**Controller module for ionizer bars**

**Who and why**
- Builders of wafer tools fit up to six ionizer bars per tool. They need one module that powers the bars and links them to the tool's computer.
- Volume: 600 a year.

**Power and data**
- Supply: 24 VDC ±5%, no more than 1 A with six bars running. A reversed supply does no damage.
- Each bar takes 24 VAC, 60 Hz sine, 40 mA. One shorted bar must not stop the other five.
- Bar plug: RJ-11, four contacts. These are AC live, earth (also the AC return) and an RS-485 pair.
- Host: Ethernet on RJ-45, or RS-232 on a DE-9 socket with 4-40 jack posts.
- Handheld remote: six-contact modular plug.
- Supply plug: round, shell size 11, 5/8-24 thread, four contacts.
- Earth lead: M4 ring lug.
- On/off control and overcurrent protection on the module. Power, traffic and alarm visible from in front.

**Fit**
- Flat tool frame with M4 threads on 305 x 38 mm.
- Space: 350 mm long, 80 mm off the frame and 90 mm deep, plugs excluded.
- Cables and controls are reached from one long side only. Repair is at the bench.
- Mass: 1.4 kg at most.

**Loads**
- Mounting: 60 N in any direction.
- A hand leaning on the closed module: 150 N, no lasting dent.
- Serial plug: 100 N pull or push. Supply plug: 100 N pull.

**Environment**
- Cleanroom, 16 to 35 °C, 40 to 65% humidity, no condensation.
- No forced air near wafers. Wiped with diluted isopropanol.

**Standards**
- TIA-1096, IEC 60603-7, IEC 60807-3.

**Maker**
- An instrument firm with its own assembly and test. Its regular suppliers cover machining, casting, moulding, sheet metal, extrusion, finishing, circuit boards and cable sets.

The designer's answer:

## What the brief asks of the box

Six bars take 6 × 24 V × 0.04 A = 5.8 VA. I estimate 10 W drawn, so at the lowest supply of 22.8 V the input is 10 / 22.8 = 0.44 A. About 4 W stays inside.

The cases that size the metal are a 100 N pull on the serial plug and a 150 N hand on the lid. The 60 N on the mounting is mild; I rate it at 71 N.

All connectors face one long side. I measure x from mid-length, y from the frame and z from the rear wall.

## Choices that set the layout

| Question | Chosen | Alternative, and why it loses |
|---|---|---|
| Enclosure | Folded channel with a folded lid | Extruded tube with end plates: the board and transformer could be reached only through the ends, up to 145 mm deep. Moulded box: a large tool for 600 a year, and it needs a conductive layer for earth |
| Modular jacks | Soldered to the board, noses in the panel's windows | Panel jacks on leads: 6×4 + 6 + 8 = 38 more wires |
| 24 VAC | Sine inverter at 14 V, then a 60 Hz transformer | Boost converter and bridge without isolation: one output leg is earth, so an earthed supply return would short half the bridge. An isolated high-frequency stage is lighter, but adds a converter to save mass we can afford |
| Transformer place | Rear wall, above the board | On the board: its 82 × 24 mm foot takes 13% of the area and hangs 460 g on 1.6 mm laminate |
| Lid screws | Five, countersunk in the rear wall | Screws in the panel too: they hold the front edge better, but put heads among the plugs and on the wiped face |

## Stacking 70 by 73 mm

Height from the frame is 2.5 base, 8 boss, 1.6 board, 7.9 free, 42 coil, 5.5 free, 2 lid and 0.5 recess: 70 mm.

Depth is 2.5 wall, 7 free, 60 board, 1 free and 2.5 panel: 73 mm. The free 7 mm lets the board go in. It is lowered 5.5 mm to the rear, where the lamp domes clear the panel by 0.7 mm and the board clears the rear wall by 1.5 mm. Then it slides forward.

The body is 289 mm long. That leaves 8 mm from each mounting hole's centre to the body, enough for a 9 mm washer. Tabs 49 mm wide carry the holes and bring the length to 315 mm.

## A panel full of holes

The jack windows have 0.6 mm of play all round for bend, weld and coat scatter. Their lower edge is at y = 12, which is 7 mm clear of the bend.

The serial socket sits above the Ethernet jack, so a pull on it bends the panel across the jack windows. The lever is 47.5 − 12 = 35.5 mm. Counting only the two webs beside the Ethernet window, 17.8 + 13.4 = 31.2 mm, the mean stress is 3,550 / (31.2 × 2.5² / 6) = 109 MPa. The narrower web is nearer the socket and takes 53 N: 53 × 35.5 / (13.4 × 2.5² / 6) = 135 MPa. 5052-H32 yields at 160 MPa or more.

A push on the socket goes through its screws to the posts. Each 4.5 mm shoulder over a 3.6 mm hole bears on 5.7 mm², so 50 N gives 9 MPa. The post's shank is 2.3 mm long in a 2.5 mm panel, so the screw clamps the panel and not the shank.

The inlet's flange sits behind the panel and a pull seats it. If only the flange's own width of panel carries 100 N down to the bend, the stress there is 100 × (35 − 5) / (28.6 × 2.5² / 6) = 101 MPa. The breaker snaps in from the front.

## A lid with no screw at the front

The lid stands on the base on two feet, flat against the rear wall and 0.5 mm from the panel. Its front flange laps the panel from inside. That flange is 8 mm deep near its ends, to pass the serial socket and the breaker, and 18 mm in the middle, where it clears the inlet's flange by 2.2 mm.

For 150 N at mid-edge over 288 mm, the moment is 10,800 N·mm. The 18 mm flange alone (W = 108 mm³) sees 100 MPa. The worst place is 30 mm from an end, where the depth has dropped to 8 mm: 4,030 N·mm on 21 mm³ is 189 MPa, above guaranteed yield if the flange worked alone. The top shares the load: with only 10 mm of it counted in, the folded edge has I = 151 mm⁴ and its lower rim lies 5.3 mm from the neutral axis. That makes 151 / 5.3 = 28.5 mm³ and 4,030 / 28.5 = 141 MPa, below yield. The sum leaves out the local dent under the hand, so a press test must settle it.

## Power, earth and heat

The transformer raises 14 V to 24 V. The inverter's limit of 0.73 A at 24 V is 17.5 VA, inside its 20 VA rating. Each port gets a resettable fuse. Until it trips, a short drags down the 24 V that all six bars share. The trip time must be worked out before release; if the bars can't ride through it, each port needs a fast current limiter instead. A series diode blocks a reversed supply, and the breaker is rated at 2 A.

Earth has an M4 screw on the panel for the tool's lug and an M4 stud on the rear wall for the inlet's earth wire. Both have toothed washers on bare metal.

With no fan or vents, 4 W leaves through about 0.072 m² of free surface. At 8 W/m²K the case runs 7 K above the room, or 42 °C at worst.

## How 600 a year are made

| Piece | Material | Process | What it asks of the shape |
|---|---|---|---|
| Chassis | 5052-H32, 2.5 mm | Laser, two bends, drilling, white powder | Inside radius 2.5 mm; gooseneck punch for the deep channel |
| Cover | 5052-H32, 2 mm | Laser, bends, drilling, tumbling, white powder | 4.2 mm corner reliefs, mitred flanges |
| Main board | FR4, 1.6 mm, four layers | Etched, placed, soldered | Components on one side |
| Nine board bosses | Aluminium AlMg3 | Bought, stud-welded | No marks on the mounting face |
| Two jack posts | Steel | Bought, pressed in | Knurl 3.7 in a 3.6 mm hole |
| Clinch nuts, earth stud | Steel | Bought, pressed in | Round holes to size |
| Harnesses | Copper, PVC | Crimped, soldered | Slack to plug in |

Bought complete are the jacks (PBT), the Ethernet server in its brass shield, the DE-9 socket, inlet (PA6-GF30), breaker (PA66), lamp unit, transformer, tie mount, screws, hexagon nuts and washers.

## Order of assembly

1. Weld the bosses to the flat blank. Bend and drill it, press in the nut, stud and posts, mask and coat.
2. Solder the jacks and lamps to the board and test it.
3. Lower the board, slide it forward and drive nine screws. Four of them flank the jacks, where plugs push.
4. Solder the wires to the serial socket and inlet at the bench, then fit both, the transformer and the breaker.
5. Fit the tie mount, then connect and tie the harnesses. Tighten the earth nut.
6. Press five clinch nuts into the cover, lower it, drive its five screws from the rear, and fit the earth screw and its washer.

## Check against the brief

| Target | Verdict |
|---|---|
| 350 × 80 × 90 mm | Met: 315 × 70 × 78.8, to the inlet's nose |
| M4 on 305 × 38 | Met: 4.5 mm holes |
| 1.4 kg | 1.18 kg specified, to be weighed: chassis 0.39, cover 0.20 and transformer 0.46 make 1.05, which leaves 0.35 for the rest |
| 60 N on mounting | Met: 71 N sideways at the lid's top puts 71 × 70 / 38 / 2 = 65 N on a hole. Over 8 mm and a 16 mm strip of tab that is 31 MPa; a slanting pull at a top corner puts about 100 N on one hole, or 48 MPa |
| 150 N hand | To be tested; estimated sink at mid-edge 0.4 mm |
| 100 N on plugs | Panel met by calculation, 135 MPa in the narrower web beside the Ethernet window and 101 MPa below the inlet, against 160 MPa; the connectors themselves to be tested |
| Supply under 1 A | 0.44 A estimated; to be tested |
| Reversed supply, shorted bar, 24 VAC at six ports | To be tested |
| Plugs and earth lug | Sizes met: openings 9.9 mm wide for TIA-1096 and 11.9 mm for IEC 60603-7, DE-9 posts 25 mm apart for IEC 60807-3, four-pin shell 11 inlet, M4 screw. The makers' certificates for the three standards are still to be obtained |
| One-side access, on/off, overcurrent | Met: every cable and control is on the panel; 2 A rocker breaker |
| Status visible | Met: three domes, 2.3 mm proud |
| 16 to 35 °C, 40 to 65% humidity, no forced air | No forced air: met, there is no fan. Case at 42 °C and humidity: to be tested. Particle release: to be tested, once the buyer names the cleanroom's class |
| Wiping | To be tested on the powder coat; cloth only, power off |

Weak spots that remain:
- There is no gasket, and the lid's corner reliefs of about 4 mm stay open, so liquid must not be sprayed on.
- The front edge of the lid is unscrewed.
- The module must come off the frame to be opened.
- The webs between post holes and serial window are only 1.2 mm wide. This stays open until a trial pressing; if they bulge or crack, the posts need a smaller knurl.

design.py (build123d, millimetres) builds the pieces and their assembly, and ends with product, the parts list, where each made piece names the folder of its shop programs. Its other words: bodies: what moves as one, the first standing still; joins: how the copies of a body hold; joints: a tree, each at 0 in the pose drawn; after: joints that move first; holds_by: the pair that keeps a setting, or hand, or load; order: each copy with the way it comes from, and how far; show: about six seconds of the product at work; stands: false if it is held, hung or bolted down; mounted: what a wall, door or bench holds; along: threaded on before the wire is fixed; carries: the load of its use; yearly: how many are made in a year; spec: the ratings, loads, sizes and flows of such a product; harnesses: wires and cables with their ends, holds and runs, cut to length.

FILE: design.py
"""x runs along it, y from the mounting face to the cover, z from the rear wall to the connector panel."""
import math

from build123d import *


# Chassis; in both shells the inside bend radius is one thickness
LENGTH, HEIGHT, WIDTH = 289, 70, 73
SHEET = 2.5
CORNER_R = 4
OVERALL, TAB_W, TAB_R = 315, 49, 3
MOUNT_PITCH, MOUNT_HOLE = (305, 38), 4.5  # for M4
PANEL_BACK = WIDTH - SHEET
M3_CLEAR, M3_SINK = 3.4, 6.8
COAT = 0.1  # room for the powder

# Cover: stands on the base between the walls, laps the panel and is screwed to the rear wall
COVER_SHEET = 2
SEAM = 0.5  # takes the scatter of the bends and the coats
COVER_END, COVER_TOP = LENGTH / 2 - SEAM, HEIGHT - SEAM
COVER_H, COVER_W = COVER_TOP - SHEET, PANEL_BACK - SHEET - SEAM
FLANGE, FLANGE_HOLE = 15, 8.5
LIP = 8  # the feet and the front flanges, which pass the serial socket and the breaker
APRON_L, APRON_H, APRON_SLOPE = 228, 10, 25  # between those two the flange is deeper, and carries the top
RELIEF, MITRE_GAP = 2 * COVER_SHEET + 0.2, 1
COVER_SCREW_PITCH, END_SCREW_DROP = 110, 52
COVER_HOLES = [(i * COVER_SCREW_PITCH, -FLANGE_HOLE) for i in (-1, 0, 1)]
COVER_HOLES += [(side * (COVER_END - FLANGE_HOLE), -END_SCREW_DROP) for side in (-1, 1)]
COVER_SCREWS = [(x, COVER_TOP + y) for x, y in COVER_HOLES]

# Main board on stud-welded bosses, which leave the mounting face unmarked; the front row flanks each jack
BOARD_L, BOARD_W, BOARD_T, BOARD_R = 250, 60, 1.6, 2
BOARD_FRONT = PANEL_BACK - 1
BOARD_X, BOARD_Z = -10, BOARD_FRONT - BOARD_W / 2
BOSS_D, BOSS_H, BOSS_THREAD, BOARD_HOLE = 6, 8, 5.5, 3.7  # the height is as welded
BOSS_FLANGE_D, BOSS_FLANGE_H = 7.5, 1
BOSS_X, BOSS_PITCH, BOSS_COLUMNS, BOSS_REAR, BOSS_FRONT = -103, 71, 4, 18, 60
BOSS_XS = [BOSS_X + i * BOSS_PITCH for i in range(BOSS_COLUMNS)]
JACK_BOSSES = [(x, BOSS_FRONT) for x in (-130.5, BOSS_X, -72.5, 7.5)]
BOSSES = JACK_BOSSES + [(BOSS_XS[-1], BOSS_FRONT)] + [(x, BOSS_REAR) for x in BOSS_XS]
BOARD_TOP = SHEET + BOSS_H + BOARD_T
PIN_D, PIN_HOLE, PEG_D, PEG_HOLE = 0.5, 0.9, 3.1, 3.2
PIN_PITCH, PIN_TAIL = 2.54, 1.5

# Modular jacks: RJ-11 (TIA-1096) and RJ-45 (IEC 60603-7) openings
RJ11_W, RJ45_W, PORT_H, PORT_LEAD_IN = 9.9, 11.9, 6.9, 0.4
CONTACT, CONTACT_PITCH, CONTACT_SLOPE = 0.45, 1.02, 12
LATCH_W, LATCH_H, LEVER_W, LATCH_LIP = 6.4, 2.2, 4.1, 1.5
PORT_DEPTH = LATCH_LIP + 6.8  # the plug stops just past latching, so its lever stays in reach
JACK_FACE, JACK_FOOT, JACK_PLAY = WIDTH - 1, 0.5, 0.6  # the play takes bend, weld and coat
JACK_Y = BOARD_TOP + JACK_FOOT
PORT_Y = 7  # middle of an opening above its jack's underside
PORTS, PORT_PITCH = 6, 11.43
PORT_XS = [(i - (PORTS - 1) / 2) * PORT_PITCH for i in range(PORTS)]
NETWORK_X, REMOTE_X, BARS_X = -118, -88.7, -32.5
NETWORK, REMOTE, BARS = (16.2, 13.5, 34), (13.2, 12.5, 20), (70.2, 12.5, 20)  # wide, high, deep
SHIELD, SHIELD_MOUTH, SHIELD_SILL, TONGUE_Y = 0.25, (14, 10.7), 2, 6
LINK_LAMP, LINK_LAMP_Y, LINK_LAMP_PITCH = (3.2, 1.6, 0.6), 11.7, 10.4
LINK_LAMPS = [(side * LINK_LAMP_PITCH / 2, LINK_LAMP_Y) for side in (-1, 1)]


def staggered(count, x, z):
    """Places (x, z) of a jack's pins in two rows."""
    return [(x + (i - (count - 1) / 2) * PIN_PITCH / 2, z - i % 2 * PIN_PITCH) for i in range(count)]


# Pins and pegs, from the middle of each jack's face
NETWORK_PINS, NETWORK_PEGS = staggered(8, 0, -17), [(-5.7, -10.5), (5.7, -10.5)]
SHIELD_PINS = [(side * (NETWORK[0] - PIN_D) / 2, -14.5) for side in (-1, 1)]
REMOTE_PINS, REMOTE_PEGS = staggered(6, 0, -15), [(-4.5, -9), (4.5, -9)]
BARS_PINS, BARS_PEGS = [pin for x in PORT_XS for pin in staggered(4, x, -15)], [(-33, -9), (0, -9), (33, -9)]

# Serial port: DE-9 socket (IEC 60807-3) between two shouldered 4-40 posts
SERIAL = (NETWORK_X, 47.5)
DE9_SHELL, DE9_BACK, DE9_WINDOW = (16.3, 7.9, 2.6), (19.2, 10.7, 3), (19.6, 11.2, 3.3)  # wide, high, corner
DE9_FLANGE, DE9_NOSE, DE9_DEPTH, DE9_WALL, DE9_CUP = (30.8, 12.5, 0.8), 6.2, 4.5, 0.3, 3
DE9_PITCH, DE9_ROWS = 2.77, 2.84
DE9_PINS = [((2 - i) * DE9_PITCH, DE9_ROWS / 2) for i in range(5)] + [((1.5 - i) * DE9_PITCH, -DE9_ROWS / 2) for i in range(4)]
POST_PITCH, POST_H = 25, 3.8
POST_D = 4.5
POST_HOLE, POST_KNURL, POST_SHANK = 3.6, 3.7, 2.3  # the shank ends inside the panel
POSTS = [(SERIAL[0] + side * POST_PITCH / 2, SERIAL[1]) for side in (-1, 1)]
UNC4, UNC4_PITCH, SERIAL_SCREW_L = 2.84, 0.635, 4  # leaves 3.5 of each post's thread to the plug

# Power inlet: round plastic connector, shell 11, thread 5/8-24
INLET = (80, 35)
INLET_D, INLET_BORE, INLET_NOSE, INLET_HOLE = 15.9, 12, 8.3, 17.2
INLET_FLANGE, INLET_FLANGE_T, INLET_PITCH, INLET_INSERT = 28.6, 2.4, 21.4, 6
INLET_BACK_D, INLET_DEPTH, INLET_PIN_R = 17.5, 18, 2.8
INLET_INSERTS = [(i * INLET_PITCH / 2, j * INLET_PITCH / 2) for i in (-1, 1) for j in (-1, 1)]
INLET_SCREWS = [(INLET[0] + x, INLET[1] + y) for x, y in INLET_INSERTS]

# Lamps: the red one lowest
LED_X, LED_Y, LED_PITCH = 101.5, 18, 9
LED_D, LED_L, LED_PROUD = 5, 8.6, 2.3
LED_BASE = WIDTH + LED_PROUD - LED_L
LED_YS = [LED_Y + level * LED_PITCH for level in range(3)]
LED_PINS = [[(side * PIN_PITCH / 2, -(level + 1) * PIN_PITCH) for side in (-1, 1)] for level in range(3)]
HOLDER = (8, 28, 15)

# Rocker breaker
BREAKER = (124, 50)
BREAKER_RIM, BREAKER_WINDOW, BREAKER_DEPTH = (15, 21, 1.5), (13, 19.4), 18
ROCKER_R, ROCKER_W, ROCKER_PIVOT, ROCKER_FACE, ROCKER_TILT = 8.3, 11, 0.3, 1.2, 10
BREAKER_TAB, BREAKER_TAB_PITCH = (4.8, 0.8, 7.5), 10

# Transformer on the rear wall, EI 54 in a channel frame: raises the inverter's 14 V rms to 24 VAC
TRANSFORMER = (3.5, 41)
CORE, COIL, FOOT, FOOT_PITCH = (56, 24, 47), (35, 42, 26), (82, 24, 1.2), 70
TRANSFORMER_SCREWS = [(TRANSFORMER[0] + side * FOOT_PITCH / 2, TRANSFORMER[1]) for side in (-1, 1)]

# Earth screw in the panel; its toothed washer, and the flush earth stud in the rear wall
EARTH_SCREW = (10.7, 18.5)
EARTH_STUD, STUD_D, STUD_L = (121, 20), 4, 10
LUG_T = 0.8
SERIAL_WASHER, EARTH_WASHER = (3.2, 6, 0.4), (4.3, 8, 0.5)  # bore, outside, thickness
LUG_SEAT = SHEET + EARTH_WASHER[2]
CLINCH = {3: (4.2, 6.3, 1.5), 4: (5.4, 7.9, 2)}  # by thread: shank, body, height

# Mount for the power harness's tie on the rear wall
TIE_MOUNT = (97, 45)
TIE_PAD, TIE_BRIDGE, TIE_SLOT = (12.5, 12.5, 1.2), (6, 4, 3.5), (3, 4, 1.3)

ABOVE = (Align.CENTER, Align.CENTER, Align.MIN)
BELOW = (Align.CENTER, Align.CENTER, Align.MAX)
BEHIND = (Align.CENTER, Align.MIN, Align.MAX)
FLIP, ON_BASE = Rot(180, 0, 0), Rot(-90, 0, 0)


def d_outline(width, height, radius):
    """Outline of a D-sub, wide side up, flanks at 10 degrees."""
    with BuildSketch() as outline:
        Trapezoid(width - 2 * radius, height - 2 * radius, 80, rotation=180)
        offset(amount=radius)
    return outline.sketch


def panel_windows():
    with BuildSketch() as windows:
        for x, (width, height, _) in ((NETWORK_X, NETWORK), (REMOTE_X, REMOTE), (BARS_X, BARS)):
            with Locations((x, JACK_Y + height / 2)):
                Rectangle(width + 2 * JACK_PLAY, height + 2 * JACK_PLAY)
        with Locations(SERIAL):
            add(d_outline(*DE9_WINDOW))
        with Locations(INLET):
            Circle(INLET_HOLE / 2)
        with Locations([(LED_X, y) for y in LED_YS]):
            Circle(LED_D / 2 + JACK_PLAY)
        with Locations(BREAKER):
            Rectangle(*(size + 2 * COAT for size in BREAKER_WINDOW))
    return windows.sketch


def mounting_tabs():
    with BuildSketch() as tabs:
        RectangleRounded(OVERALL, TAB_W, TAB_R)
        with GridLocations(*MOUNT_PITCH, 2, 2):
            Circle(MOUNT_HOLE / 2, mode=Mode.SUBTRACT)
    return tabs.sketch


def make_chassis():
    with BuildPart() as chassis:
        Box(LENGTH, HEIGHT, WIDTH, align=(Align.CENTER, Align.MIN, Align.MIN))
        fillet(chassis.edges().filter_by(Axis.X).group_by(Axis.Y)[0], 2 * SHEET)
        with BuildSketch(Plane.YZ):
            with Locations((SHEET + HEIGHT, WIDTH / 2)):
                RectangleRounded(2 * HEIGHT, WIDTH - 2 * SHEET, SHEET)
        extrude(amount=LENGTH / 2, both=True, mode=Mode.SUBTRACT)
        fillet(chassis.edges().filter_by(Axis.Z).group_by(Axis.Y)[-1], CORNER_R)
        with BuildSketch(Plane.XZ):
            with Locations((0, WIDTH / 2)):
                add(mounting_tabs())
        extrude(amount=-SHEET)
        with BuildSketch(Plane.XY.offset(WIDTH)):
            add(panel_windows())
            with Locations(POSTS):
                Circle(POST_HOLE / 2)
            with Locations(EARTH_SCREW):
                Circle(CLINCH[4][0] / 2)
        extrude(amount=-SHEET, mode=Mode.SUBTRACT)
        with Locations([Pos(*at, WIDTH) for at in INLET_SCREWS] + [Pos(*at) * FLIP for at in TRANSFORMER_SCREWS + COVER_SCREWS]):
            CounterSinkHole(M3_CLEAR / 2, M3_SINK / 2, SHEET, 90)
        with Locations(Pos(*EARTH_STUD) * FLIP):
            Hole(STUD_D / 2, SHEET)
    return chassis.part


def cover_opening(flange):
    """What is cut from a side of the cover to leave three mitred flanges, with a relief at each end."""
    with BuildSketch() as opening:
        with Locations((0, -flange)):
            Rectangle(2 * (COVER_END - flange), COVER_H, align=(Align.CENTER, Align.MAX))
        for side in (-1, 1):
            with Locations((side * COVER_END, 0)):
                Rectangle(4 * flange, MITRE_GAP, rotation=side * 45)
                Rectangle(2 * RELIEF, 2 * RELIEF)
        with Locations((0, -COVER_H)):
            Rectangle(2 * COVER_END, 2 * RELIEF)
    return opening.sketch


def cover_apron():
    with BuildSketch() as apron:
        Trapezoid(APRON_L, APRON_H, APRON_SLOPE, rotation=180, align=(Align.CENTER, Align.MIN))
    return apron.sketch


def make_cover():
    """Origin on the outside of the top, in the plane of the rear flanges."""
    with BuildPart() as cover:
        Box(2 * COVER_END, COVER_H, COVER_W, align=(Align.CENTER, Align.MAX, Align.MIN))
        fillet(cover.edges(), 2 * COVER_SHEET)
        offset(amount=-COVER_SHEET, mode=Mode.SUBTRACT)
        with BuildSketch():
            add(cover_opening(FLANGE))
            with Locations(COVER_HOLES):
                Circle(CLINCH[3][0] / 2)
        extrude(amount=RELIEF, mode=Mode.SUBTRACT)
        with BuildSketch(Plane.XY.offset(COVER_W)):
            add(cover_opening(LIP))
            with Locations((0, -LIP)):
                add(cover_apron(), mode=Mode.SUBTRACT)
        extrude(amount=-RELIEF, mode=Mode.SUBTRACT)
        with Locations((0, -COVER_H)):  # open between the feet
            Box(2 * (COVER_END - LIP), 2 * RELIEF, COVER_W, align=ABOVE, mode=Mode.SUBTRACT)
    return cover.part


def on_board(places, x=0, z=0):
    """Places (x, z) about a point of the product, in the board's own plane."""
    return [(x + dx - BOARD_X, BOARD_Z - z - dz) for dx, dz in places]


def make_main_board():
    with BuildPart() as board:
        with BuildSketch():
            RectangleRounded(BOARD_L, BOARD_W, BOARD_R)
            with Locations(on_board(BOSSES)):
                Circle(BOARD_HOLE / 2, mode=Mode.SUBTRACT)
            for x, pins, pegs in ((NETWORK_X, NETWORK_PINS + SHIELD_PINS, NETWORK_PEGS),
                                  (REMOTE_X, REMOTE_PINS, REMOTE_PEGS), (BARS_X, BARS_PINS, BARS_PEGS)):
                with Locations(on_board(pins, x, JACK_FACE)):
                    Circle(PIN_HOLE / 2, mode=Mode.SUBTRACT)
                with Locations(on_board(pegs, x, JACK_FACE)):
                    Circle(PEG_HOLE / 2, mode=Mode.SUBTRACT)
            with Locations(on_board(sum(LED_PINS, []), LED_X, LED_BASE)):
                Circle(PIN_HOLE / 2, mode=Mode.SUBTRACT)
        extrude(amount=BOARD_T)
    return board.part


def plug_room(width, contacts):
    """The hollow of a modular jack, latch toward -y, less its spring contacts."""
    with BuildPart() as room:
        Box(width, PORT_H, PORT_DEPTH, align=BELOW)
        with Locations((0, -PORT_H / 2)):
            Box(LATCH_W, 2 * LATCH_H, PORT_DEPTH, align=BELOW)
            Box(LEVER_W, 4 * LATCH_H, LATCH_LIP, align=BELOW)  # passes the latch's lever
            with Locations((0, 0, -LATCH_LIP)):  # the plug's latch springs out behind the lip
                Box(LATCH_W, 4 * LATCH_H, 4, align=BELOW)
        with Locations((0, PORT_H / 2 - 1.3, -PORT_DEPTH / 2 - 0.3)), GridLocations(CONTACT_PITCH, 0, contacts, 1):
            Box(CONTACT, CONTACT, PORT_DEPTH, rotation=(-CONTACT_SLOPE, 0, 0), mode=Mode.SUBTRACT)
    return room.part


def legs(places, diameter):
    """Pins or pegs from a jack's underside through the board."""
    with BuildPart() as row:
        with BuildSketch(Plane.XZ):
            with Locations(places):
                Circle(diameter / 2)
        extrude(amount=JACK_FOOT + BOARD_T + PIN_TAIL)
    return row.part


def jack_body(size, pins, pegs):
    with BuildPart() as body:
        Box(*size, align=BEHIND)
        with Locations((0, -JACK_FOOT, -6), (0, -JACK_FOOT, 1 - size[2])):  # ribs that stand on the board
            Box(size[0] - 2, JACK_FOOT, 1, align=BEHIND)
        add([legs(pins, PIN_D), legs(pegs, PEG_D)])
    return body.part


def make_bar_jacks():
    with BuildPart() as jacks:
        add(jack_body(BARS, BARS_PINS, BARS_PEGS))
        with Locations([(x, PORT_Y) for x in PORT_XS]):
            add(plug_room(RJ11_W, 4), mode=Mode.SUBTRACT)
        with BuildSketch():
            with Locations([(x, PORT_Y) for x in PORT_XS]):
                Rectangle(RJ11_W + 2 * PORT_LEAD_IN, PORT_H + 2 * PORT_LEAD_IN)
        extrude(amount=-PORT_LEAD_IN, taper=45, mode=Mode.SUBTRACT)
    return jacks.part


def make_remote_jack():
    with BuildPart() as jack:
        add(jack_body(REMOTE, REMOTE_PINS, REMOTE_PEGS))
        with Locations((0, PORT_Y)):
            add(plug_room(RJ11_W, 6), mode=Mode.SUBTRACT)
        with Locations((0, PORT_Y + PORT_H / 2)):  # the contacts come over the top and down a recess in the face
            Box(7, PORT_H, 1, align=BEHIND, mode=Mode.SUBTRACT)
            with Locations((0, 0, -0.3)), GridLocations(CONTACT_PITCH, 0, 6, 1):
                Box(CONTACT, 2, 1, align=BEHIND)
    return jack.part


def make_network_shield():
    width, height, depth = NETWORK
    with BuildPart() as shield:
        Box(width, height, depth, align=BEHIND)
        offset(amount=-SHIELD, openings=shield.faces().sort_by(Axis.Y)[0])
        with BuildSketch():
            with Locations((0, SHIELD_SILL)):
                Rectangle(*SHIELD_MOUTH, align=(Align.CENTER, Align.MIN))
            with Locations((0, height)):
                Rectangle(LATCH_W, 2)
            with Locations((0, TONGUE_Y)), GridLocations(SHIELD_MOUTH[0], 0, 2, 1):  # tongues that earth the plug
                Rectangle(1.8, 2.2, mode=Mode.SUBTRACT)
        extrude(amount=-LATCH_LIP, mode=Mode.SUBTRACT)
        add(legs(SHIELD_PINS, PIN_D))
    return shield.part


def make_network_lens():
    """Window of the link or the traffic lamp."""
    with BuildPart() as lens:
        Box(*LINK_LAMP, align=BELOW)
    return lens.part


def make_network_jack():
    width, height, _ = NETWORK
    with BuildPart() as jack:
        add(jack_body(NETWORK, NETWORK_PINS, NETWORK_PEGS))
        Box(width, height, SHIELD, align=BEHIND, mode=Mode.SUBTRACT)
        add(make_network_shield(), mode=Mode.SUBTRACT)
        with Locations(Location((0, PORT_Y, 0), 180)):
            add(plug_room(RJ45_W, 8), mode=Mode.SUBTRACT)
        with Locations(LINK_LAMPS):
            add(make_network_lens(), mode=Mode.SUBTRACT)
    return jack.part


def make_serial_insert():
    with BuildPart() as insert:
        with BuildSketch():
            add(d_outline(*DE9_SHELL))
            offset(amount=-DE9_WALL)
        extrude(amount=DE9_NOSE)
        extrude(insert.faces().sort_by(Axis.Z)[0], amount=DE9_DEPTH)
        with Locations([(x, y, DE9_NOSE) for x, y in DE9_PINS]):
            CounterSinkHole(0.55, 0.75, DE9_NOSE, 90)
        with Locations([(x, y, -DE9_DEPTH) for x, y in DE9_PINS]):  # solder cups
            Cylinder(0.8, DE9_CUP, align=BELOW)
    return insert.part


def make_serial_shell():
    width, height, thickness = DE9_FLANGE
    with BuildPart() as shell:
        with BuildSketch():
            RectangleRounded(width, height, 1)
        extrude(amount=-thickness)
        extrude(d_outline(*DE9_SHELL), amount=DE9_NOSE)
        fillet(shell.faces().filter_by(Axis.Z).sort_by(Axis.Z)[1].inner_wires()[0].edges(), 0.8)
        extrude(d_outline(*DE9_BACK), amount=-DE9_DEPTH)
        with GridLocations(POST_PITCH, 0, 2, 1):
            Hole(1.55)
        with BuildSketch():
            add(d_outline(*DE9_SHELL))
            offset(amount=-DE9_WALL)
        extrude(amount=DE9_NOSE, both=True, mode=Mode.SUBTRACT)
    return shell.part


def make_jack_post():
    """Pressed in from outside: the socket's screw clamps flange and panel against its shoulder, at the origin."""
    with BuildPart() as post:
        Cylinder(POST_D / 2, POST_H, align=ABOVE)
        chamfer(post.edges().sort_by(Axis.Z)[-1], 0.2)
        Cylinder(POST_KNURL / 2, POST_SHANK, align=BELOW)
        Hole(UNC4 / 2)
    return post.part


def make_power_inlet():
    # the barrel's 5/8-24 thread takes the cable's plug; it is drawn plain and not listed
    with BuildPart() as inlet:
        with BuildSketch():
            RectangleRounded(INLET_FLANGE, INLET_FLANGE, 3)
        extrude(amount=-INLET_FLANGE_T)
        with Locations(INLET_INSERTS):
            Cylinder(3.2, INLET_INSERT, align=BELOW)
            Hole(1.5)
        Cylinder(INLET_BACK_D / 2, INLET_DEPTH, align=BELOW)
        with BuildSketch():
            Circle(INLET_D / 2)
            Circle(INLET_BORE / 2, mode=Mode.SUBTRACT)
            with Locations((0, INLET_BORE / 2)):  # keyway
                Rectangle(2.4, 1.6, mode=Mode.SUBTRACT)
        extrude(amount=INLET_NOSE)
        with PolarLocations(INLET_PIN_R, 4):
            Cylinder(0.8, INLET_NOSE - 2, align=ABOVE)
    return inlet.part


def make_led(level):
    """A 5 mm lamp whose leads are bent down to the board."""
    drop = LED_YS[level] - BOARD_TOP + BOARD_T + PIN_TAIL
    with BuildPart() as led:
        Cylinder(LED_D / 2, LED_L - LED_D / 2, align=ABOVE)
        with Locations((0, 0, LED_L - LED_D / 2)):
            Sphere(LED_D / 2)
        Cylinder(2.9, 1, align=ABOVE)
        for x, z in LED_PINS[level]:
            with BuildLine():
                FilletPolyline((x, 0, 0), (x, 0, z), (x, -drop, z), radius=1)
            with BuildSketch():
                with Locations((x, 0)):
                    Circle(PIN_D / 2)
            sweep()
    return led.part


def make_led_holder():
    # the indicator's housing stands on the board and backs its lamps against a finger
    with BuildPart() as holder:
        Box(*HOLDER, align=BEHIND)
        for level, y in enumerate(LED_YS):
            with Locations((0, y - BOARD_TOP, LED_BASE - BOARD_FRONT)):
                add(make_led(level), mode=Mode.SUBTRACT)
    return holder.part


def make_breaker():
    width, height = (size - 0.3 for size in BREAKER_WINDOW)
    with BuildPart() as housing:
        Box(*BREAKER_RIM, align=ABOVE)
        fillet(housing.edges().filter_by(Axis.Z), 1)
        chamfer(housing.faces().sort_by(Axis.Z)[-1].edges(), 0.5)
        Box(width, height, BREAKER_DEPTH, align=BELOW)
        with BuildSketch(Plane.YZ):  # springy barbs, whose slopes wedge behind a coated panel of up to 3
            Polygon((height / 2, -2.3), (height / 2, -9), (height / 2 + 0.9, -3), align=None)
            mirror(about=Plane.YZ)
        extrude(amount=3, both=True)
        with Locations((0, 0, ROCKER_PIVOT)):
            Box(ROCKER_W + 0.3, 2 * ROCKER_R + 0.3, 10, mode=Mode.SUBTRACT)
            Cylinder(0.65, ROCKER_W + 1.2, rotation=(0, 90, 0), mode=Mode.SUBTRACT)
        with Locations((0, 0, -BREAKER_DEPTH)), GridLocations(0, BREAKER_TAB_PITCH, 1, 2):
            Box(*BREAKER_TAB, align=BELOW)
    return housing.part


def make_rocker():
    tip = ROCKER_FACE + ROCKER_R * math.tan(math.radians(ROCKER_TILT))
    with BuildPart() as rocker:
        with BuildSketch(Plane.YZ):
            Circle(ROCKER_R)
            Polygon((0, ROCKER_FACE), (-ROCKER_R, tip), (-ROCKER_R, -2), (ROCKER_R, -2), (ROCKER_R, tip),
                    align=None, mode=Mode.INTERSECT)
        extrude(amount=ROCKER_W / 2, both=True)
        Cylinder(0.6, ROCKER_W + 1.1, rotation=(0, 90, 0))
    return rocker.part


def make_transformer():
    with BuildPart() as transformer:
        with BuildSketch(Plane.XY.offset(CORE[2] / 2)):
            RectangleRounded(*COIL[:2], 6)
        extrude(amount=COIL[2] / 2, both=True)
        Box(*CORE, align=ABOVE)
        with BuildSketch():
            RectangleRounded(*FOOT[:2], 4)
            with GridLocations(FOOT_PITCH, 0, 2, 1):
                SlotOverall(4.4, M3_CLEAR, mode=Mode.SUBTRACT)
        extrude(amount=FOOT[2])
    return transformer.part


def make_board_boss():
    with BuildPart() as boss:
        Cylinder(BOSS_FLANGE_D / 2, BOSS_FLANGE_H, align=ABOVE)
        Cylinder(BOSS_D / 2, BOSS_H, align=ABOVE)
        with Locations((0, 0, BOSS_H)):
            Hole(1.5, BOSS_THREAD)
    return boss.part


def make_earth_stud():
    # drawn without the ribbed head that sinks flush into the wall's outside
    with BuildPart() as stud:
        Cylinder(STUD_D / 2, STUD_L, align=ABOVE)
    return stud.part


def make_tie_mount():
    with BuildPart() as mount:
        Box(*TIE_PAD, align=ABOVE)
        Box(*TIE_BRIDGE, align=ABOVE)
        with Locations((0, 0, TIE_PAD[2])):
            Box(*TIE_SLOT, align=ABOVE, mode=Mode.SUBTRACT)
    return mount.part


def make_toothed_washer(bore, outside, thickness):
    with BuildPart() as washer:
        with BuildSketch():
            Circle(outside / 2)
            Circle(bore / 2, mode=Mode.SUBTRACT)
            with PolarLocations(bore / 2, 8):
                Rectangle(outside / 5, outside / 10, mode=Mode.SUBTRACT)
        extrude(amount=thickness)
    return washer.part


def make_clinch_nut(thread):
    shank, body, height = CLINCH[thread]
    with BuildPart() as nut:
        Cylinder(body / 2, height, align=ABOVE)
        Cylinder(shank / 2, 0.9, align=BELOW)
        Hole(thread / 2)
    return nut.part


def make_nut(thread, flats, height, collar=0):
    with BuildPart() as nut:
        with BuildSketch():
            RegularPolygon(flats / 2, 6, major_radius=False)
        extrude(amount=height)
        Cylinder(flats / 2 - 0.25, height + collar, align=ABOVE)
        Hole(thread / 2)
    return nut.part


def make_socket_screw(thread, length, head, head_h, key, form):
    with BuildPart() as screw:
        if form == "countersunk":
            Cone(thread / 2, head / 2, head_h, align=BELOW)
        elif form == "cap":
            Cylinder(head / 2, head_h, align=ABOVE)
        else:
            with BuildSketch(Plane.XZ):
                with BuildLine():
                    flats = Polyline((head / 5, head_h), (0, head_h), (0, 0), (head / 2, 0), (head / 2, 0.4))
                    RadiusArc(flats @ 0, flats @ 1, head / 2)
                make_face()
            revolve()
        Cylinder(thread / 2, length, align=BELOW)
        with BuildSketch(screw.faces().sort_by(Axis.Z)[-1]):
            RegularPolygon(key / 2, 6, major_radius=False)
        extrude(amount=-0.7 * head_h, mode=Mode.SUBTRACT)
    return screw.part


def make_board_screw():
    with BuildPart() as screw:
        Cylinder(2.8, 2.4, align=ABOVE)
        fillet(screw.edges().sort_by(Axis.Z)[-1], 1.2)
        Cylinder(1.5, 6, align=BELOW)
        with BuildSketch(screw.faces().sort_by(Axis.Z)[-1]):
            Rectangle(3, 0.6)
            Rectangle(0.6, 3)
        extrude(amount=-1.4, mode=Mode.SUBTRACT)
    return screw.part


if __name__ == "__main__":
    boss, board_screw, post, cover_nut = make_board_boss(), make_board_screw(), make_jack_post(), make_clinch_nut(3)
    sunk_screw, long_screw = (make_socket_screw(3, length, head=6.7, head_h=1.85, key=2, form="countersunk") for length in (8, 10))
    serial_screw = make_socket_screw(UNC4, SERIAL_SCREW_L, head=4.6, head_h=2.8, key=2.4, form="cap")
    serial_washer, earth_washer = make_toothed_washer(*SERIAL_WASHER), make_toothed_washer(*EARTH_WASHER)
    earth_screw = make_socket_screw(4, 8, head=7.6, head_h=2.2, key=2.5, form="button")
    lock_nut, earth_nut = make_nut(3, flats=5.5, height=2.4, collar=1.6), make_nut(4, flats=7, height=3.2)
    assembly = Compound(children=[
        Location() * make_chassis(),  # Chassis-1
        Pos(0, COVER_TOP, SHEET) * make_cover(),  # Cover-1
        *[Pos(*at, SHEET + COVER_SHEET) * cover_nut for at in COVER_SCREWS],  # Cover nut
        *[Pos(*at) * FLIP * sunk_screw for at in COVER_SCREWS],  # Cover screw
        *[Pos(x, SHEET, z) * ON_BASE * boss for x, z in BOSSES],  # Board boss
        Pos(BOARD_X, SHEET + BOSS_H, BOARD_Z) * ON_BASE * make_main_board(),  # Main board-1
        *[Pos(x, BOARD_TOP, z) * ON_BASE * board_screw for x, z in BOSSES],  # Board screw
        Pos(BARS_X, JACK_Y, JACK_FACE) * make_bar_jacks(),  # Bar jacks-1
        Pos(REMOTE_X, JACK_Y, JACK_FACE) * make_remote_jack(),  # Remote jack-1
        Pos(NETWORK_X, JACK_Y, JACK_FACE) * make_network_jack(),  # Network jack-1
        Pos(NETWORK_X, JACK_Y, JACK_FACE) * make_network_shield(),  # Network shield-1
        *[Pos(NETWORK_X + x, JACK_Y + y, JACK_FACE) * make_network_lens() for x, y in LINK_LAMPS],  # Network lens
        Pos(LED_X, BOARD_TOP, BOARD_FRONT) * make_led_holder(),  # LED holder-1
        Pos(LED_X, LED_YS[0], LED_BASE) * make_led(0),  # Red LED-1
        Pos(LED_X, LED_YS[1], LED_BASE) * make_led(1),  # Yellow LED-1
        Pos(LED_X, LED_YS[2], LED_BASE) * make_led(2),  # Green LED-1
        Pos(*SERIAL, PANEL_BACK) * make_serial_shell(),  # Serial shell-1
        Pos(*SERIAL, PANEL_BACK) * make_serial_insert(),  # Serial insert-1
        *[Pos(*at, WIDTH) * post for at in POSTS],  # Jack post
        *[Pos(*at, PANEL_BACK - DE9_FLANGE[2]) * FLIP * serial_washer for at in POSTS],  # Serial washer
        *[Pos(*at, PANEL_BACK - DE9_FLANGE[2] - SERIAL_WASHER[2]) * FLIP * serial_screw for at in POSTS],  # Serial screw
        Pos(*INLET, PANEL_BACK) * make_power_inlet(),  # Power inlet-1
        *[Pos(*at, WIDTH) * sunk_screw for at in INLET_SCREWS],  # Inlet screw
        Pos(*BREAKER, WIDTH) * make_breaker(),  # Breaker-1
        Pos(*BREAKER, WIDTH + ROCKER_PIVOT) * Rot(ROCKER_TILT, 0, 0) * make_rocker(),  # Rocker-1
        Pos(*TRANSFORMER, SHEET) * make_transformer(),  # Transformer-1
        *[Pos(*at) * FLIP * long_screw for at in TRANSFORMER_SCREWS],  # Transformer screw
        *[Pos(*at, SHEET + FOOT[2]) * lock_nut for at in TRANSFORMER_SCREWS],  # Transformer nut
        Pos(*EARTH_SCREW, WIDTH + EARTH_WASHER[2]) * earth_screw,  # Earth screw-1
        Pos(*EARTH_SCREW, PANEL_BACK) * FLIP * make_clinch_nut(4),  # Earth clinch nut-1
        Pos(*EARTH_STUD) * make_earth_stud(),  # Earth stud-1
        Pos(*EARTH_STUD, SHEET) * earth_washer,  # Toothed washer-1
        Pos(*EARTH_STUD, LUG_SEAT + LUG_T) * earth_washer,  # Toothed washer-2
        Pos(*EARTH_SCREW, WIDTH) * earth_washer,  # Toothed washer-3
        Pos(*EARTH_STUD, LUG_SEAT + LUG_T + EARTH_WASHER[2]) * earth_nut,  # Earth nut-1
        Pos(*TIE_MOUNT, SHEET) * make_tie_mount(),  # Tie mount-1
    ])


def copies(name, places):
    return [f"{name}-{i + 1}" for i in range(len(places))]


def thread(male, d, pitch, start, end, places=((0, 0),)):
    return [{"male": male, "d": d, "pitch": pitch, "from": [*at, start], "to": [*at, end]} for at in places]


X, Y, Z, MINUS_Z = [1, 0, 0], [0, 1, 0], [0, 0, 1], [0, 0, -1]
WHITE = "#e6e7e6 paint"
LEDS = ["Red LED-1", "Yellow LED-1", "Green LED-1"]
NETWORK_UNIT = "Ethernet serial server in a shielded RJ45 jack, 3.3 V 0.8 W"
SERIAL_UNIT = "D-sub DE-9 socket with solder cups"
LAMP_UNIT = "three-level LED indicator 5 mm, right angle, red, yellow and green, 2 V 20 mA"
BREAKER_UNIT = "rocker switch with thermal breaker 21 x 15, for panels to 3 mm, 1-pole, 32 V 2 A"
INLET_REAR, CUP_END = PANEL_BACK - INLET_DEPTH, PANEL_BACK - DE9_DEPTH - DE9_CUP
TAB_MIDDLE = WIDTH - BREAKER_DEPTH - BREAKER_TAB[2] / 2
BUNDLE_Z = SHEET + TIE_BRIDGE[2] + 2.5

product = {
    "name": "Ionizer system controller module",
    "yearly": 600,
    "pieces": {
        "Chassis": {"folder": "chassis", "material": "aluminium 5052-H32", "finish": WHITE},
        "Cover": {"folder": "cover", "material": "aluminium 5052-H32", "finish": WHITE},
        "Main board": {"folder": "main_board", "material": "FR4", "finish": "green plastic"},
        "Bar jacks": {"bought": "modular jack RJ11 6P4C, six ports, right angle", "material": "PBT", "finish": "black plastic", "grams": 16},
        "Remote jack": {"bought": "modular jack RJ12 6P6C, right angle", "material": "PBT", "finish": "black plastic", "grams": 3},
        "Network jack": {"bought": NETWORK_UNIT, "material": "PBT", "finish": "black plastic", "grams": 7},
        "Network shield": {"bought": NETWORK_UNIT, "material": "brass", "finish": "nickel", "grams": 3},
        "Network lens": {"bought": NETWORK_UNIT, "material": "PC", "finish": "clear", "grams": 0.01},
        "LED holder": {"bought": LAMP_UNIT, "material": "PA6", "finish": "black plastic", "grams": 3},
        **{f"{colour.title()} LED": {"bought": LAMP_UNIT, "material": "epoxy", "finish": f"{shade} plastic", "grams": 0.3}
           for colour, shade in (("red", "#6e1414"), ("yellow", "#c9a21a"), ("green", "#1d7a34"))},
        "Serial shell": {"bought": SERIAL_UNIT, "material": "steel", "finish": "nickel", "grams": 4},
        "Serial insert": {"bought": SERIAL_UNIT, "material": "PBT", "finish": "grey plastic", "grams": 3},
        "Power inlet": {"bought": "circular plastic connector, shell 11, 4 pins, square flange with brass M3 inserts, 10 A",
                        "material": "PA6-GF30", "finish": "black plastic", "grams": 12,
                        "threads": thread(False, 3, 0.5, 0, -INLET_INSERT, INLET_INSERTS)},
        "Breaker": {"bought": BREAKER_UNIT, "material": "pa66", "finish": "black plastic", "grams": 9},
        "Rocker": {"bought": BREAKER_UNIT, "material": "pa66", "finish": "black plastic", "grams": 1},
        "Transformer": {"bought": "transformer EI 54 with leads, 14 V to 24 V, 20 VA", "material": "steel", "finish": "zinc steel", "grams": 460},
        "Board boss": {"bought": "tapped weld stud M3, 6 x 8 as welded, AlMg3", "material": "aluminium 5052-H32",
                       "finish": "aluminium", "grams": 0.4, "threads": thread(False, 3, 0.5, BOSS_H, BOSS_H - BOSS_THREAD)},
        "Earth stud": {"bought": "STUD M4x10"},
        "Jack post": {"bought": "round press-in standoff 4-40, 4.5 x 3.8, knurled shank, through thread", "material": "steel",
                      "finish": WHITE, "grams": 0.4, "threads": thread(False, UNC4, UNC4_PITCH, POST_H, -POST_SHANK)},
        "Serial screw": {"bought": "socket cap screw 4-40 x 5/32", "material": "stainless steel 304", "finish": "stainless steel",
                         "grams": 0.5, "threads": thread(True, UNC4, UNC4_PITCH, 0, -SERIAL_SCREW_L)},
        "Serial washer": {"bought": "toothed lock washer M3, DIN 6797 J", "material": "steel", "finish": "zinc steel", "grams": 0.05},
        "Board screw": {"bought": "ISO7045 M3x6"},
        "Cover screw": {"bought": "ISO10642 M3x8", "finish": "stainless steel"},
        "Cover nut": {"bought": "CLINCH M3"},
        "Inlet screw": {"bought": "ISO10642 M3x8", "finish": "stainless steel"},
        "Transformer screw": {"bought": "ISO10642 M3x10", "finish": "stainless steel"},
        "Transformer nut": {"bought": "ISO10511 M3"},
        "Earth screw": {"bought": "ISO7380 M4x8", "finish": "stainless steel"},
        "Earth clinch nut": {"bought": "CLINCH M4"},
        "Toothed washer": {"bought": "toothed lock washer M4, DIN 6797 J", "material": "steel", "finish": "zinc steel", "grams": 0.1},
        "Earth nut": {"bought": "ISO4032 M4"},
        "Tie mount": {"bought": "self-adhesive cable tie mount 12.5 x 12.5", "material": "PA6", "finish": "white plastic", "grams": 0.3},
    },
    "bodies": {"case": ["Chassis-1"], "rocker": ["Rocker-1"]},
    "joins": [
        *[[boss, "Chassis-1", "weld"] for boss in copies("Board boss", BOSSES)],  # by capacitor discharge
        *[[post, "Chassis-1", "press"] for post in copies("Jack post", POSTS)],
        *[[part, "Chassis-1", "press"] for part in ("Earth stud-1", "Earth clinch nut-1")],
        *[[nut, "Cover-1", "press"] for nut in copies("Cover nut", COVER_SCREWS)],
        *[[part, "Main board-1", "solder"] for part in ["Bar jacks-1", "Remote jack-1", "Network jack-1", "Network shield-1"] + LEDS],
        ["Breaker-1", "Chassis-1", "snap"],
        ["Tie mount-1", "Chassis-1", "glue"],
    ],
    # an over-centre spring inside the breaker holds the rocker at either end; drawn off
    "joints": [{"name": "power", "type": "hinge", "on": "case", "moves": "rocker", "at": [*BREAKER, WIDTH + ROCKER_PIVOT],
                "axis": [-1, 0, 0], "range": [0, 2 * ROCKER_TILT], "holds_by": ["Breaker-1", "Rocker-1"]}],
    "harnesses": [
        # each solder joint has a shrink sleeve of its own, which is not drawn
        # inlet and D-sub get their wires at the bench, before they are fitted; here the wires follow them
        {"name": "Power", "after": "Toothed washer-1",
         "ends": {
             "inlet": {"on": "Power inlet-1", "by": "solder", "at": [*INLET, INLET_REAR], "out": MINUS_Z,
                       "pins": {pin: [INLET[0] + i * INLET_PIN_R, INLET[1] + j * INLET_PIN_R, INLET_REAR]
                                for pin, i, j in (("1", 0, 1), ("2", 1, 0), ("3", 0, -1))}},
             **{tab: {"on": "Breaker-1", "by": "spade 4.8", "out": MINUS_Z,
                      "at": [BREAKER[0], BREAKER[1] + side * BREAKER_TAB_PITCH / 2, TAB_MIDDLE]}
                for tab, side in (("line", 1), ("load", -1))},
             "board": {"board": "Main board-1", "ref": "J1"},
             "earth": {"on": "Earth stud-1", "by": "ring M4", "at": [*EARTH_STUD, LUG_SEAT], "out": Y, "row": Z}},
         "holds": {"tie": {"tie": "Tie mount-1", "at": [*TIE_MOUNT, BUNDLE_Z], "along": X}},
         "runs": [{"via": ["inlet", 60, [80, 41, 22], "tie"], "cover": "shrink"},
                  ["tie", 60, [120, 53, 18], "line"], ["tie", 50, [110, 44, 20], "board"], ["tie", 40, [116, 44, 7], "earth"],
                  ["load", 45, [114, 43, 29], "board"]],
         "wires": [["SUPPLY", "inlet.1", "line.1", "AWG20 red", 1], ["VIN", "load.1", "board.1", "AWG20 red", 1],
                   ["GND", "inlet.2", "board.2", "AWG20 black", 1], ["PE", "inlet.3", "earth.1", "AWG20 green-yellow"]]},
        {"name": "Transformer leads", "after": "Earth nut-1",
         "ends": {"coil": {"on": "Transformer-1", "by": "lead", "out": X, "row": Z, "pitch": 2.5,
                           "at": [TRANSFORMER[0] + COIL[0] / 2, TRANSFORMER[1] + CORE[1] / 2 + 3, SHEET + CORE[2] / 2]},
                  "board": {"board": "Main board-1", "ref": "J2"}},
         "runs": [{"via": ["coil", 55, [38, 56, 28], "board"], "cover": "ties"}],
         "wires": [["PRI_A", "coil.1", "board.1", "AWG22 blue", 0.6], ["PRI_B", "coil.2", "board.2", "AWG22 blue", 0.6],
                   ["CHASSIS", "coil.3", "board.3", "AWG22 black", 0.3], ["AC", "coil.4", "board.4", "AWG22 yellow", 0.3]]},
        {"name": "Serial", "after": "Earth nut-1",
         "ends": {"socket": {"on": "Serial insert-1", "by": "solder", "at": [*SERIAL, CUP_END], "out": MINUS_Z,
                             "pins": {str(n): [SERIAL[0] + DE9_PINS[n - 1][0], SERIAL[1] + DE9_PINS[n - 1][1], CUP_END] for n in (2, 3, 5)}},
                  "board": {"board": "Main board-1", "ref": "J4"}},
         "runs": [{"via": ["socket", 70, [NETWORK_X, 48, 30], "board"], "cover": "shrink"}],
         "wires": [["RS232_OUT", "socket.2", "board.1", "AWG24 orange", 0.01], ["RS232_IN", "socket.3", "board.2", "AWG24 white", 0.01],
                   ["CHASSIS", "socket.5", "board.3", "AWG24 black", 0.01]]},
    ],
    "order": [
        {"put": ["Chassis-1"]},
        # the bosses are welded to the flat blank, through a template pinned in the tabs' holes; here they follow the bends
        {"put": copies("Board boss", BOSSES), "from": Y, "travel": HEIGHT},
        {"put": ["Earth clinch nut-1"], "path": [[0, 0, -10], [0, HEIGHT, 0]]},
        {"put": ["Earth stud-1"], "from": MINUS_Z, "travel": 20},
        {"put": copies("Jack post", POSTS), "from": Z, "travel": 20},
        # the chassis is masked and coated here, with its posts
        {"group": "board", "steps": [
            {"put": ["Main board-1"]},
            {"put": ["Bar jacks-1", "Remote jack-1"], "from": Y, "travel": 20},
            {"put": ["Network jack-1", "Network shield-1", *copies("Network lens", LINK_LAMPS)], "from": Y, "travel": 20},
            {"put": ["LED holder-1", *LEDS], "from": Y, "travel": 20}]},
        {"put": ["@board"], "path": [[0, 0, -5.5], [0, HEIGHT, 0]]},
        {"put": copies("Board screw", BOSSES), "from": Y, "travel": HEIGHT},
        {"put": ["Serial shell-1", "Serial insert-1"], "path": [[0, 0, -10], [0, HEIGHT, 0]]},
        {"put": copies("Serial washer", POSTS), "path": [[0, 0, -10], [0, HEIGHT, 0]]},
        {"put": copies("Serial screw", POSTS), "path": [[0, 0, -10], [0, HEIGHT, 0]]},
        {"put": ["Power inlet-1"], "path": [[0, 0, -10], [0, HEIGHT, 0]]},
        {"put": copies("Inlet screw", INLET_SCREWS), "from": Z, "travel": 20},
        {"put": ["Transformer-1"], "from": Y, "travel": HEIGHT},
        {"put": copies("Transformer screw", TRANSFORMER_SCREWS), "from": MINUS_Z, "travel": 20},
        {"put": copies("Transformer nut", TRANSFORMER_SCREWS), "path": [[0, 0, 10], [0, HEIGHT, 0]]},
        {"put": ["Breaker-1", "Rocker-1"], "from": Z, "travel": 35},
        *[{"put": [part], "path": [[0, 0, 10], [0, HEIGHT, 0]]}
          for part in ("Tie mount-1", "Toothed washer-1", "Toothed washer-2", "Earth nut-1")],
        {"group": "cover", "steps": [
            {"put": ["Cover-1"]},
            *[{"put": [nut], "path": [[0, 0, 10], [-x / 2, -HEIGHT, 0]]}
              for nut, (x, _) in zip(copies("Cover nut", COVER_SCREWS), COVER_SCREWS)]]},
        {"put": ["@cover"], "from": Y, "travel": HEIGHT},
        {"put": copies("Cover screw", COVER_SCREWS), "from": MINUS_Z, "travel": 20},
        {"put": ["Toothed washer-3"], "from": Z, "travel": 20},
        {"put": ["Earth screw-1"], "from": Z, "travel": 20},
    ],
    "show": [{"move": {"power": 2 * ROCKER_TILT}, "seconds": 1}, {"light": True, "seconds": 3.5},
             {"move": {"power": 0}, "seconds": 1}, {"light": False, "seconds": 0.5}],
    "stands": False,
    "mounted": ["Chassis-1"],  # in use, by four M4 screws of the tool through its tabs
    "carries": [{"on": ["Chassis-1"], "newtons": 71}],  # the rating of the mounting
    "spec": {"size": [OVERALL, HEIGHT, None], "grams": 1180, "volts": 24, "watts": 10, "range_c": [16, 35],
             "loads": [{"on": "Cover-1", "newtons": 150, "way": [0, -1, 0], "at": [0, COVER_TOP, COVER_W]},  # a hand leans on it
                       *[{"on": "Serial shell-1", "newtons": 100, "way": way} for way in (Z, MINUS_Z)],
                       {"on": "Power inlet-1", "newtons": 100, "way": Z}],
             "mates": [["Chassis-1", "holes 305 x 38", [0, 0, WIDTH / 2], [0, -1, 0]],
                       *[["Bar jacks-1", "RJ11 jack", [BARS_X + x, JACK_Y + PORT_Y, JACK_FACE], Z] for x in PORT_XS],
                       ["Remote jack-1", "RJ12 jack"], ["Network jack-1", "RJ45 jack"], ["Serial shell-1", "DE-9 socket"],
                       ["Power inlet-1", "circular plastic connector, shell 11"]]},
}
